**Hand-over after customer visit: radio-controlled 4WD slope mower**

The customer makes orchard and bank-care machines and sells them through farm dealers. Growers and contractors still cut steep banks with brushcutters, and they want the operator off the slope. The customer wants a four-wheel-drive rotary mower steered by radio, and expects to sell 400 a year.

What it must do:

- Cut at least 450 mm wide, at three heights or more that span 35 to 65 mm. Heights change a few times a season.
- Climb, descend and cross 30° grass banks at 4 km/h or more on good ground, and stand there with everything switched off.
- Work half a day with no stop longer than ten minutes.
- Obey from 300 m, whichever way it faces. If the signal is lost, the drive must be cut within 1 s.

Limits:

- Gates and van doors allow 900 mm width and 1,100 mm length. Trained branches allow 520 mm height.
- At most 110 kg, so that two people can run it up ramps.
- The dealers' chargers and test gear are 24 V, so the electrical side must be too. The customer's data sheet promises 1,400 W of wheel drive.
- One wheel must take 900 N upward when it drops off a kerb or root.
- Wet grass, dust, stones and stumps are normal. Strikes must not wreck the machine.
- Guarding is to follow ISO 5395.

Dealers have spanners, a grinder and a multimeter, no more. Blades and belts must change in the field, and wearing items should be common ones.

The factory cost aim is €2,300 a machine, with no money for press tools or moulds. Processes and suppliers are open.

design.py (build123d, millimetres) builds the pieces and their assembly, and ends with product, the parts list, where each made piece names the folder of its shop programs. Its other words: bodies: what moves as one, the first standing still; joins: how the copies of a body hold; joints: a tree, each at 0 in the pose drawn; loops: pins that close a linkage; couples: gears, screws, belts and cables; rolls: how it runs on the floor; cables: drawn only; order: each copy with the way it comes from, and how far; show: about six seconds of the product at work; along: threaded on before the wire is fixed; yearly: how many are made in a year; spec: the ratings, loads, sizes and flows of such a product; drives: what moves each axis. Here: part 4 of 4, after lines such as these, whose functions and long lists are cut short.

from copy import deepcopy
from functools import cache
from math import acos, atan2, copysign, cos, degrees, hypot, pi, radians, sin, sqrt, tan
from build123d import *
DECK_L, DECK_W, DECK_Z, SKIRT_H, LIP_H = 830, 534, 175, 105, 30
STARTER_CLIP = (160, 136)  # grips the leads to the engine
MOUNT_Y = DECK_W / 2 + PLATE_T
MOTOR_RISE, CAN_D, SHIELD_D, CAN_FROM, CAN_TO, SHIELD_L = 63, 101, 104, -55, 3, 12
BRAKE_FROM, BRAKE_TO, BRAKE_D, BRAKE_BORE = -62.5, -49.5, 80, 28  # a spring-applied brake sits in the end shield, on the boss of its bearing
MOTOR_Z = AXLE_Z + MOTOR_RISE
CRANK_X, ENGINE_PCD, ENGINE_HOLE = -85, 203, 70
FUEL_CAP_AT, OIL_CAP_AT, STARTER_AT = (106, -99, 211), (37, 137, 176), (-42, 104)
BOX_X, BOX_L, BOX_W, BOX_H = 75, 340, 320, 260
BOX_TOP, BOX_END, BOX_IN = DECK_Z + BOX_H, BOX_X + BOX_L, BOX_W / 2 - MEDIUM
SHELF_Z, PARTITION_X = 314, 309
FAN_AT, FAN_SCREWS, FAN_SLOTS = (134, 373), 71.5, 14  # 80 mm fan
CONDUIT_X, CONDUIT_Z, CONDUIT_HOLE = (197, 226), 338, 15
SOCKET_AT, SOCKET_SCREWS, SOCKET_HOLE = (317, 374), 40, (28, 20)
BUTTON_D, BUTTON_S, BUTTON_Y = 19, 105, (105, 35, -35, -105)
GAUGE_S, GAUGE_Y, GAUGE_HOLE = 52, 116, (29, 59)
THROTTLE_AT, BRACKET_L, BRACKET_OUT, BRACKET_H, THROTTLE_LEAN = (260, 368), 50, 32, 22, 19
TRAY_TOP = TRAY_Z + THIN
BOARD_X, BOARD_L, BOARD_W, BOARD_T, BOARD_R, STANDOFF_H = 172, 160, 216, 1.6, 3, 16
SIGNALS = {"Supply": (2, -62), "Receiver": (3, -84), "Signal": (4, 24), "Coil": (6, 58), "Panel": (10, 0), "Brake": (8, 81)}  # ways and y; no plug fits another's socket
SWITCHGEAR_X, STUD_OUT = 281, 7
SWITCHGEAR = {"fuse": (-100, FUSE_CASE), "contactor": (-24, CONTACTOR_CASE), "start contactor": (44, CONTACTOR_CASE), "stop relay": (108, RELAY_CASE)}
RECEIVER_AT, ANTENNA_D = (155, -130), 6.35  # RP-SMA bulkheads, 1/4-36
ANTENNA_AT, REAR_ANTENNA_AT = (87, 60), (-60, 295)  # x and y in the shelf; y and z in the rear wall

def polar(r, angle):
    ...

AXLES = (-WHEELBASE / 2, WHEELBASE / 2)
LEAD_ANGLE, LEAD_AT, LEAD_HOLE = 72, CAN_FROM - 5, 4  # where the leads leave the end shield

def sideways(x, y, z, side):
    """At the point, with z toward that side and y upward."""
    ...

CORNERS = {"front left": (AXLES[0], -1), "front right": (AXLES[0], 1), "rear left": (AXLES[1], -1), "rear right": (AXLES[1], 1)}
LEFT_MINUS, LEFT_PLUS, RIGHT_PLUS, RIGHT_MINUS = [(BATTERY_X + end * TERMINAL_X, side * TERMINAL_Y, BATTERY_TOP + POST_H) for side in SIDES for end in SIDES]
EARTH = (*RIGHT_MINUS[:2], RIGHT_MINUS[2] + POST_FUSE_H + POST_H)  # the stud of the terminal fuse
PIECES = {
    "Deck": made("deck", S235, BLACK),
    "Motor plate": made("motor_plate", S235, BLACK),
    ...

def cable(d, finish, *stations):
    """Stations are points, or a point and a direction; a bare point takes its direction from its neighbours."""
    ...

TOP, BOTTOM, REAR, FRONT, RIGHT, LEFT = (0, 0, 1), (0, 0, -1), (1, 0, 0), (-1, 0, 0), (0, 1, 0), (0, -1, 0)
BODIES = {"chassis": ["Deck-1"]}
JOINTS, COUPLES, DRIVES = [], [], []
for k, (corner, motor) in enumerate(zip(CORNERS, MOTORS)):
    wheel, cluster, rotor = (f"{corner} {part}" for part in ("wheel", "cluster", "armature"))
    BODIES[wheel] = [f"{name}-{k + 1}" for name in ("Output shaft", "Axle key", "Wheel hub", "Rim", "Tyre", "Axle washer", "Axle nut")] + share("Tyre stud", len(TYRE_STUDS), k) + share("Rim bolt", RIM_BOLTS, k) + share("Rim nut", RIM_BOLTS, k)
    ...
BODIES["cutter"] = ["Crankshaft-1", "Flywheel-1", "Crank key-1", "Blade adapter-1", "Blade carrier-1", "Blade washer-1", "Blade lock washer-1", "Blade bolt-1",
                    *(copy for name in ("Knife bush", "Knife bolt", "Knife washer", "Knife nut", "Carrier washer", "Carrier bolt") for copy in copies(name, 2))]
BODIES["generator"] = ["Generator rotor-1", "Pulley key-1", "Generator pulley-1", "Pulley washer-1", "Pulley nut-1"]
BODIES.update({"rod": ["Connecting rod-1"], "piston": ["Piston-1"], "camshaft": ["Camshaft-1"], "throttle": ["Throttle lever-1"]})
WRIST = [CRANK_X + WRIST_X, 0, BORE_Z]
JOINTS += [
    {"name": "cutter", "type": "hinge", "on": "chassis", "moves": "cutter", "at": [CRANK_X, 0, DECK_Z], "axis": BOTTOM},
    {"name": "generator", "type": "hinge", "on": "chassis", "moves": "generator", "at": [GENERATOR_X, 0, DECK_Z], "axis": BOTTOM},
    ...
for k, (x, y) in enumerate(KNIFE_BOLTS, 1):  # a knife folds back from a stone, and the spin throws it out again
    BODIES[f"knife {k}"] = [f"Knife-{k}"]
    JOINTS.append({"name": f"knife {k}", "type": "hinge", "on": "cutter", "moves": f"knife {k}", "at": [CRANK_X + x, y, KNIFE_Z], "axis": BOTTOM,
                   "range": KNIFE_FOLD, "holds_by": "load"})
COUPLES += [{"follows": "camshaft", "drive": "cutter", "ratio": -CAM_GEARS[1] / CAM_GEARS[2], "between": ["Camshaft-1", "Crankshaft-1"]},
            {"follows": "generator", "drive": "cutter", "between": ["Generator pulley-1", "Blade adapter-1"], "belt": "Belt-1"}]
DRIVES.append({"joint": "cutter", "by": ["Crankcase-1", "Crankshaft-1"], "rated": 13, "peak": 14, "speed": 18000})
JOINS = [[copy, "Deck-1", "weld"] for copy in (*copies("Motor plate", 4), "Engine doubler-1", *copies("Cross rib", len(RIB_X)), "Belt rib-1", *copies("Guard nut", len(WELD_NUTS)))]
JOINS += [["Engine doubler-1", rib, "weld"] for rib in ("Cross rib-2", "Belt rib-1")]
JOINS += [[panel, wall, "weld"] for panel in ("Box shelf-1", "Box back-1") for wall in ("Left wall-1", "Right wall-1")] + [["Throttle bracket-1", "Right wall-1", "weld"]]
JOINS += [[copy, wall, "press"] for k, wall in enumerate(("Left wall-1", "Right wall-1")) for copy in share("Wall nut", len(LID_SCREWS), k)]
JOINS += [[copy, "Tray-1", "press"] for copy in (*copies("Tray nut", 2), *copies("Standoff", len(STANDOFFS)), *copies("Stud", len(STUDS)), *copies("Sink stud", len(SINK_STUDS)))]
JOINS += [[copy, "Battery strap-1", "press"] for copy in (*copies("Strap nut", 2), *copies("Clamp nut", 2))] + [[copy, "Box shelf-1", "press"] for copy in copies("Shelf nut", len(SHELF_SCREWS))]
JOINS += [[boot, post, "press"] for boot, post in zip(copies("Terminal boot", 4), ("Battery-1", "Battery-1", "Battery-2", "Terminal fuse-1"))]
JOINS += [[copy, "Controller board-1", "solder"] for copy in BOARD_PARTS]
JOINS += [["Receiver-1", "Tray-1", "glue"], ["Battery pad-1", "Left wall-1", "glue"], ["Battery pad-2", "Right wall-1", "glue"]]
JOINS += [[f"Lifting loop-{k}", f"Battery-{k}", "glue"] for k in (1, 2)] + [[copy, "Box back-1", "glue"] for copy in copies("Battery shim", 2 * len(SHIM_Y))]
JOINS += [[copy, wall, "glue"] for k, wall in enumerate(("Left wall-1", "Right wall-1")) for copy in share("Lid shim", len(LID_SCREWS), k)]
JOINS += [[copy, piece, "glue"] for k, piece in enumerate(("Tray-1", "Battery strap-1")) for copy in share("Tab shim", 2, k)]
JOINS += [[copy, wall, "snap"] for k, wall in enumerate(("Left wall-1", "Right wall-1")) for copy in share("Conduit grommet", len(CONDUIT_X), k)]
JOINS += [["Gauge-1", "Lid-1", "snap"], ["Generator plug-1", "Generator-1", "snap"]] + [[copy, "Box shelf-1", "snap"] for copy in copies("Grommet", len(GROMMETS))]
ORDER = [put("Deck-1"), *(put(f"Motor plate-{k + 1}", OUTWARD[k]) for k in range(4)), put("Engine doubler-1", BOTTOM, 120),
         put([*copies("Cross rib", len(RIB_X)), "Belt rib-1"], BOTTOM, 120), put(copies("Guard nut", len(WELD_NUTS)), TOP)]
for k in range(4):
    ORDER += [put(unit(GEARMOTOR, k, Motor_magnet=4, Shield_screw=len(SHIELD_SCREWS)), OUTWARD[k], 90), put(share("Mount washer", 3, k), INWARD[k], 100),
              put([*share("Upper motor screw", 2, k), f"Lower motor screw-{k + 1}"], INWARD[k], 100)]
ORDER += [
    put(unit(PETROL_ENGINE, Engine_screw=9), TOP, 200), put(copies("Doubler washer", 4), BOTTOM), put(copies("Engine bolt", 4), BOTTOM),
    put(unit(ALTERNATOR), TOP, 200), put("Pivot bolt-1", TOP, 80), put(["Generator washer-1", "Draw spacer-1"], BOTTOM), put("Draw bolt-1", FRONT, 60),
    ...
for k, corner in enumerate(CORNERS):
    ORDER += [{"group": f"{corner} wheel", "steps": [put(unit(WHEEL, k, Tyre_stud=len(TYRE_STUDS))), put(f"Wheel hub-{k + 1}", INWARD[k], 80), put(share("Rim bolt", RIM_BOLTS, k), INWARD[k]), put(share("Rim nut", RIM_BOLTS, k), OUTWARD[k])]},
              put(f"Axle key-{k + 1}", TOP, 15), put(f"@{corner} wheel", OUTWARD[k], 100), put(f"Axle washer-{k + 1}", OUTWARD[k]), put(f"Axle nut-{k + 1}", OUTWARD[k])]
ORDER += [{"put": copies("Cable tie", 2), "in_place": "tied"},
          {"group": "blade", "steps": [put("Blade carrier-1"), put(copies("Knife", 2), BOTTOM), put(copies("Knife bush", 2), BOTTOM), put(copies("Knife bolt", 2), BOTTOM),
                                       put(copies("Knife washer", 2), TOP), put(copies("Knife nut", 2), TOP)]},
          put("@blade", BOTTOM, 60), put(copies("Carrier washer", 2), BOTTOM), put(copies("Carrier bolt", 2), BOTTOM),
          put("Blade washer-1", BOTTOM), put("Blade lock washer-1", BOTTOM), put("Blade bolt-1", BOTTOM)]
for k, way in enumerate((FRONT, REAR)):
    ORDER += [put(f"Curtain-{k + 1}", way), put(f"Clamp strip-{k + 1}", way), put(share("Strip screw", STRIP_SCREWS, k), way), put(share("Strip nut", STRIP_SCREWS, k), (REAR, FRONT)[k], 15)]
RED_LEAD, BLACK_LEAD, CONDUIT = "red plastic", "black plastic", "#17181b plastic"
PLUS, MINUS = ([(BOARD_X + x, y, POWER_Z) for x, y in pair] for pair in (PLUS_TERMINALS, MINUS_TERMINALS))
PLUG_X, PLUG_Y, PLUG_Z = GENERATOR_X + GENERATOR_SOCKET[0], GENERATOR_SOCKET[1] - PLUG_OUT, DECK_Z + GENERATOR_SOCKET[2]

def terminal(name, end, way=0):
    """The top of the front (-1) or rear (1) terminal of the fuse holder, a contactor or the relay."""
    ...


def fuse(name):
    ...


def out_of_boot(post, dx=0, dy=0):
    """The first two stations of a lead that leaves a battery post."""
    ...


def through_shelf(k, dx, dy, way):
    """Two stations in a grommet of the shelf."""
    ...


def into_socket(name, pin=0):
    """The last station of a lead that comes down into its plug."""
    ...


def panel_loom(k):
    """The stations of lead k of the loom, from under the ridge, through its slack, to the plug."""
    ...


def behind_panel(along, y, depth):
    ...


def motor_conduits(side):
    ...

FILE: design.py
def brake_leads(side):
    """For each brake of a side: a lead from its two pins through its motor's conduit, and the brake's own tail from the end shield's outlet to the coil."""
    leads, (*front, rear) = [], motor_conduits(side)
    for k, (x, axle, runs) in enumerate(zip(CONDUIT_X, AXLES, (front, [rear]))):
        plug, _ = into_socket("Brake", side * (3 - 2 * k))
        across = [((126, plug[1] - 4, 366), (1, -0.5, 0)), ((146 + 6 * k, 20, 366), LEFT), ((152 + 8 * k, -50, 366), (0.3, -1, 0))] if side < 0 else [((124, plug[1], 366), REAR)]
        entry = ((x - 6, side * 108, 362), (0.6, side, -0.5)), ((x, side * (BOARD_W / 2 + 28), CONDUIT_Z + 2), (0, side, -0.6))
        leads.append(cable(3, BLACK_LEAD, (plug, TOP), *across, *entry, *(station[1:] for run in runs for station in run["through"][1:])))
        motor = sideways(axle, side * MOUNT_Y, MOTOR_Z, side)
        leads.append(cable(3, BLACK_LEAD, *(tuple((motor * Pos(*polar(r, LEAD_ANGLE), LEAD_AT)).position) for r in (SHIELD_D / 2 + 1.5, BRAKE_D / 2))))
    return leads


CABLES = [*motor_conduits(-1), *motor_conduits(1),
          # battery, fuses, contactor and board
          cable(7, RED_LEAD, *out_of_boot(LEFT_MINUS, 0, -3.6), ((LEFT_MINUS[0], -3.6, 316), RIGHT), (out_of_boot(RIGHT_PLUS, 0, -3.6)[1][0], BOTTOM), (RIGHT_PLUS, BOTTOM)),
          cable(7, RED_LEAD, *out_of_boot(LEFT_PLUS), (376, -58, 343), ((322, -92, 379), (-1, -0.4, 0)), (terminal("fuse", 1), BOTTOM)),
          cable(7, RED_LEAD, (fuse("drives"), TOP), ((271, -51, 392), (0, 1, 0.1)), (terminal("contactor", -1), BOTTOM)),
          *(cable(6, RED_LEAD, (terminal("contactor", 1), TOP), (top, (-1, 0.3, 0)), (end, BOTTOM)) for top, end in zip(((235, -22, 408), (265, -14, 396)), PLUS)),
          *(cable(6, BLACK_LEAD, *out_of_boot(EARTH, -3, y - 11), ((362, y, 358), (-1, -0.1, 0.55)), ((x + 48, y + 4, 394), (-1, 0, -0.2)), ((x, 0, z), BOTTOM)) for y, (x, _, z) in zip((14, 8), MINUS)),
          # alternator and charging socket
          *(cable(6, colour, ((PLUG_X + 8 * k, PLUG_Y, PLUG_Z), LEFT), ((190, -142 + 4 * k, 236 - 5 * k), (1, 0, -0.2)), *through_shelf(0, 3.2 * k, 0, TOP), (top, way), (end, BOTTOM))
            for k, colour, top, way, end in ((1, RED_LEAD, (260, -110, 366), (0.6, 1, 0), fuse("alternator")), (-1, BLACK_LEAD, (234, -66, 404), (-0.2, 1, 0), MINUS[1]))),
          cable(3, RED_LEAD, ((SOCKET_AT[0] - 5, 22 - BOX_W / 2, SOCKET_AT[1]), RIGHT), ((290, -114, 372), (-1, 0.3, -0.2)), (fuse("charging"), BOTTOM)),
          cable(3, BLACK_LEAD, ((SOCKET_AT[0] + 5, 22 - BOX_W / 2, SOCKET_AT[1]), RIGHT), (340, -80, 352), (378, -6, 342), ((EARTH[0] + 3, EARTH[1] - 3, 324), BOTTOM), (EARTH, BOTTOM)),
          # starter motor, ignition, and their earth leads
          cable(7, RED_LEAD, *out_of_boot(RIGHT_PLUS, 0, 3.6), ((332, 44, 366), TOP), ((312, 44, 388), FRONT), (terminal("start contactor", 1), BOTTOM)),
          cable(7, BLACK_LEAD, (terminal("start contactor", -1), TOP), ((258, 86, 396), (-0.3, 1, -0.1)), *through_shelf(1, 3.6, 0, BOTTOM),
                (228, 135, 222), ((STARTER_CLIP[0], STARTER_CLIP[1] - 2, DECK_Z + 4), FRONT), ((40, 140, 188), FRONT), (-55, 136, 206), ((CRANK_X + STARTER_AT[0] + 23, STARTER_AT[1] + 12, 228), (-1, -0.5, 0))),
          cable(3, BLACK_LEAD, (terminal("stop relay", 1), TOP), ((270, 124, 376), (-1, 0.5, 0)), *through_shelf(1, 0, 5.5, BOTTOM),
                (224, 144, 226), ((STARTER_CLIP[0], STARTER_CLIP[1] + 3, DECK_Z + 7), FRONT), (70, 116, 205), ((CRANK_X + 57.8, 57.8, 245), (-1, -1, 0))),
          cable(7, BLACK_LEAD, *out_of_boot(EARTH, 2.5, 3), ((372, 62, 350), (-1, 0.8, 0.5)), ((280, 116, 404), (-1, 0.3, 0)), ((243, 127, 365), BOTTOM), *through_shelf(1, -3.6, 0, BOTTOM),
                (205, 112, 232), (120, 92, 205), (40, 58, 202), ((CRANK_X + 72, 41, 203), (-1, -0.4, 0))),
          cable(3, BLACK_LEAD, (terminal("stop relay", -1), TOP), ((236, 60, 380), (-0.6, -1, 0)), (MINUS[0], BOTTOM)),
          # control supply, coils, panel, fan and receiver
          cable(3, RED_LEAD, (fuse("control"), TOP), ((240, -118, 396), (-1, 0.2, 0)), ((125, -68, 378), (-1, 0.3, 0)), into_socket("Supply")),
          *(cable(3, BLACK_LEAD, ((SWITCHGEAR_X - case[0] / 2, y, TRAY_TOP + 28), (-1, 0, 1)), ((215, 0.5 * y + 30, 372), FRONT), ((125, SIGNALS["Coil"][1] + 5 * k, 374), FRONT), into_socket("Coil", 2 * k))
            for k, (y, case) in enumerate(list(SWITCHGEAR.values())[1:], -1)),
          cable(3, BLACK_LEAD, behind_panel(GAUGE_S, GAUGE_Y, 12), ((316, 130, 386), (-1, 0.3, 0.2)), ((294, 112, 420), (-0.3, -1, 0.2)), ((272, 20, 427), (-0.3, -1, 0)), *panel_loom(0)),
          *(cable(3, BLACK_LEAD, behind_panel(BUTTON_S, y, 28), ((352, y, 348), FRONT), ((305, y * 0.6, 414), (-1, -0.3, 0.4)), *panel_loom(k)) for k, y in enumerate(BUTTON_Y, 1)),
          cable(3, BLACK_LEAD, ((FAN_AT[0] + 40, BOX_IN - 20, FAN_AT[1] + 12), REAR), ((192, 108, 385), LEFT), ((125, 34, 384), (-1, -0.6, 0)), into_socket("Signal")),
          cable(3, BLACK_LEAD, ((RECEIVER_AT[0] - 24, RECEIVER_AT[1] + 5, TRAY_TOP + 8), FRONT), ((110, -120, 346), TOP), ((103, -100, 366), RIGHT), into_socket("Receiver")),
          cable(2, BLACK_LEAD, ((RECEIVER_AT[0] - 24, RECEIVER_AT[1] - 5, TRAY_TOP + 8), FRONT), ((87, -105, 324), RIGHT), ((87, 10, 326), RIGHT), ((87, 48, 338), RIGHT), ((*ANTENNA_AT, SHELF_Z + 8), BOTTOM)),
          cable(2, BLACK_LEAD, ((RECEIVER_AT[0] + 24, RECEIVER_AT[1] - 5, TRAY_TOP + 8), REAR), ((186, -138, 345), TOP), ((270, -138, 398), REAR), (345, -82, 368), ((382, -62, 322), (0.2, 0.1, -1)),
                ((BOX_END - 8, *REAR_ANTENNA_AT), REAR)),
          # Bowden cable from the throttle lever, behind the engine to the governor
          cable(5, BLACK_LEAD, ((THROTTLE_AT[0] + 17, BOX_W / 2 + BRACKET_OUT + 11.5, THROTTLE_AT[1] - 30), (0, 0.1, -1)), (252, 203, 270), (185, 232, 222), (78, 185, 212), (40, 90, 222),
                (22, -20, 232), (-12, -88, 245), (-38, -122, 272), ((CRANK_X + 28, -138, DECK_Z + 168), TOP)),
          # brakes
          *brake_leads(-1), *brake_leads(1)]

product = {
    "name": "Radio-controlled 4WD slope mower",
    "yearly": 400,
    "pieces": PIECES,
    "bodies": BODIES,
    "joins": JOINS,
    "joints": JOINTS,
    "loops": [{"between": ["rod", "piston"], "at": WRIST, "axis": TOP}],
    "couples": COUPLES,
    "drives": DRIVES,
    "rolls": {"along": FRONT, "wheels": [[f"{corner} wheel", f"Tyre-{k + 1}"] for k, corner in enumerate(CORNERS)]},
    "cables": CABLES,
    "order": ORDER,
    "show": [{"move": {"throttle": 70, "cutter": 360}, "seconds": 1},
             {"move": {"roll": 600, "cutter": 1800}, "seconds": 2.5, "steady": True},
             {"move": {"roll": 0, "cutter": 3240}, "seconds": 2.5, "steady": True},
             {"move": {"throttle": 0, "cutter": 3600}, "seconds": 1}],
    "spec": {"size": [970, 800, 460], "grams": 101000, "volts": 24, "watts": 1400,
             "loads": [*({"joint": drive["joint"], "newton_metres": drive["peak"]} for drive in DRIVES), {"on": "Wheel hub-1", "newtons": 900, "way": TOP}]},
}
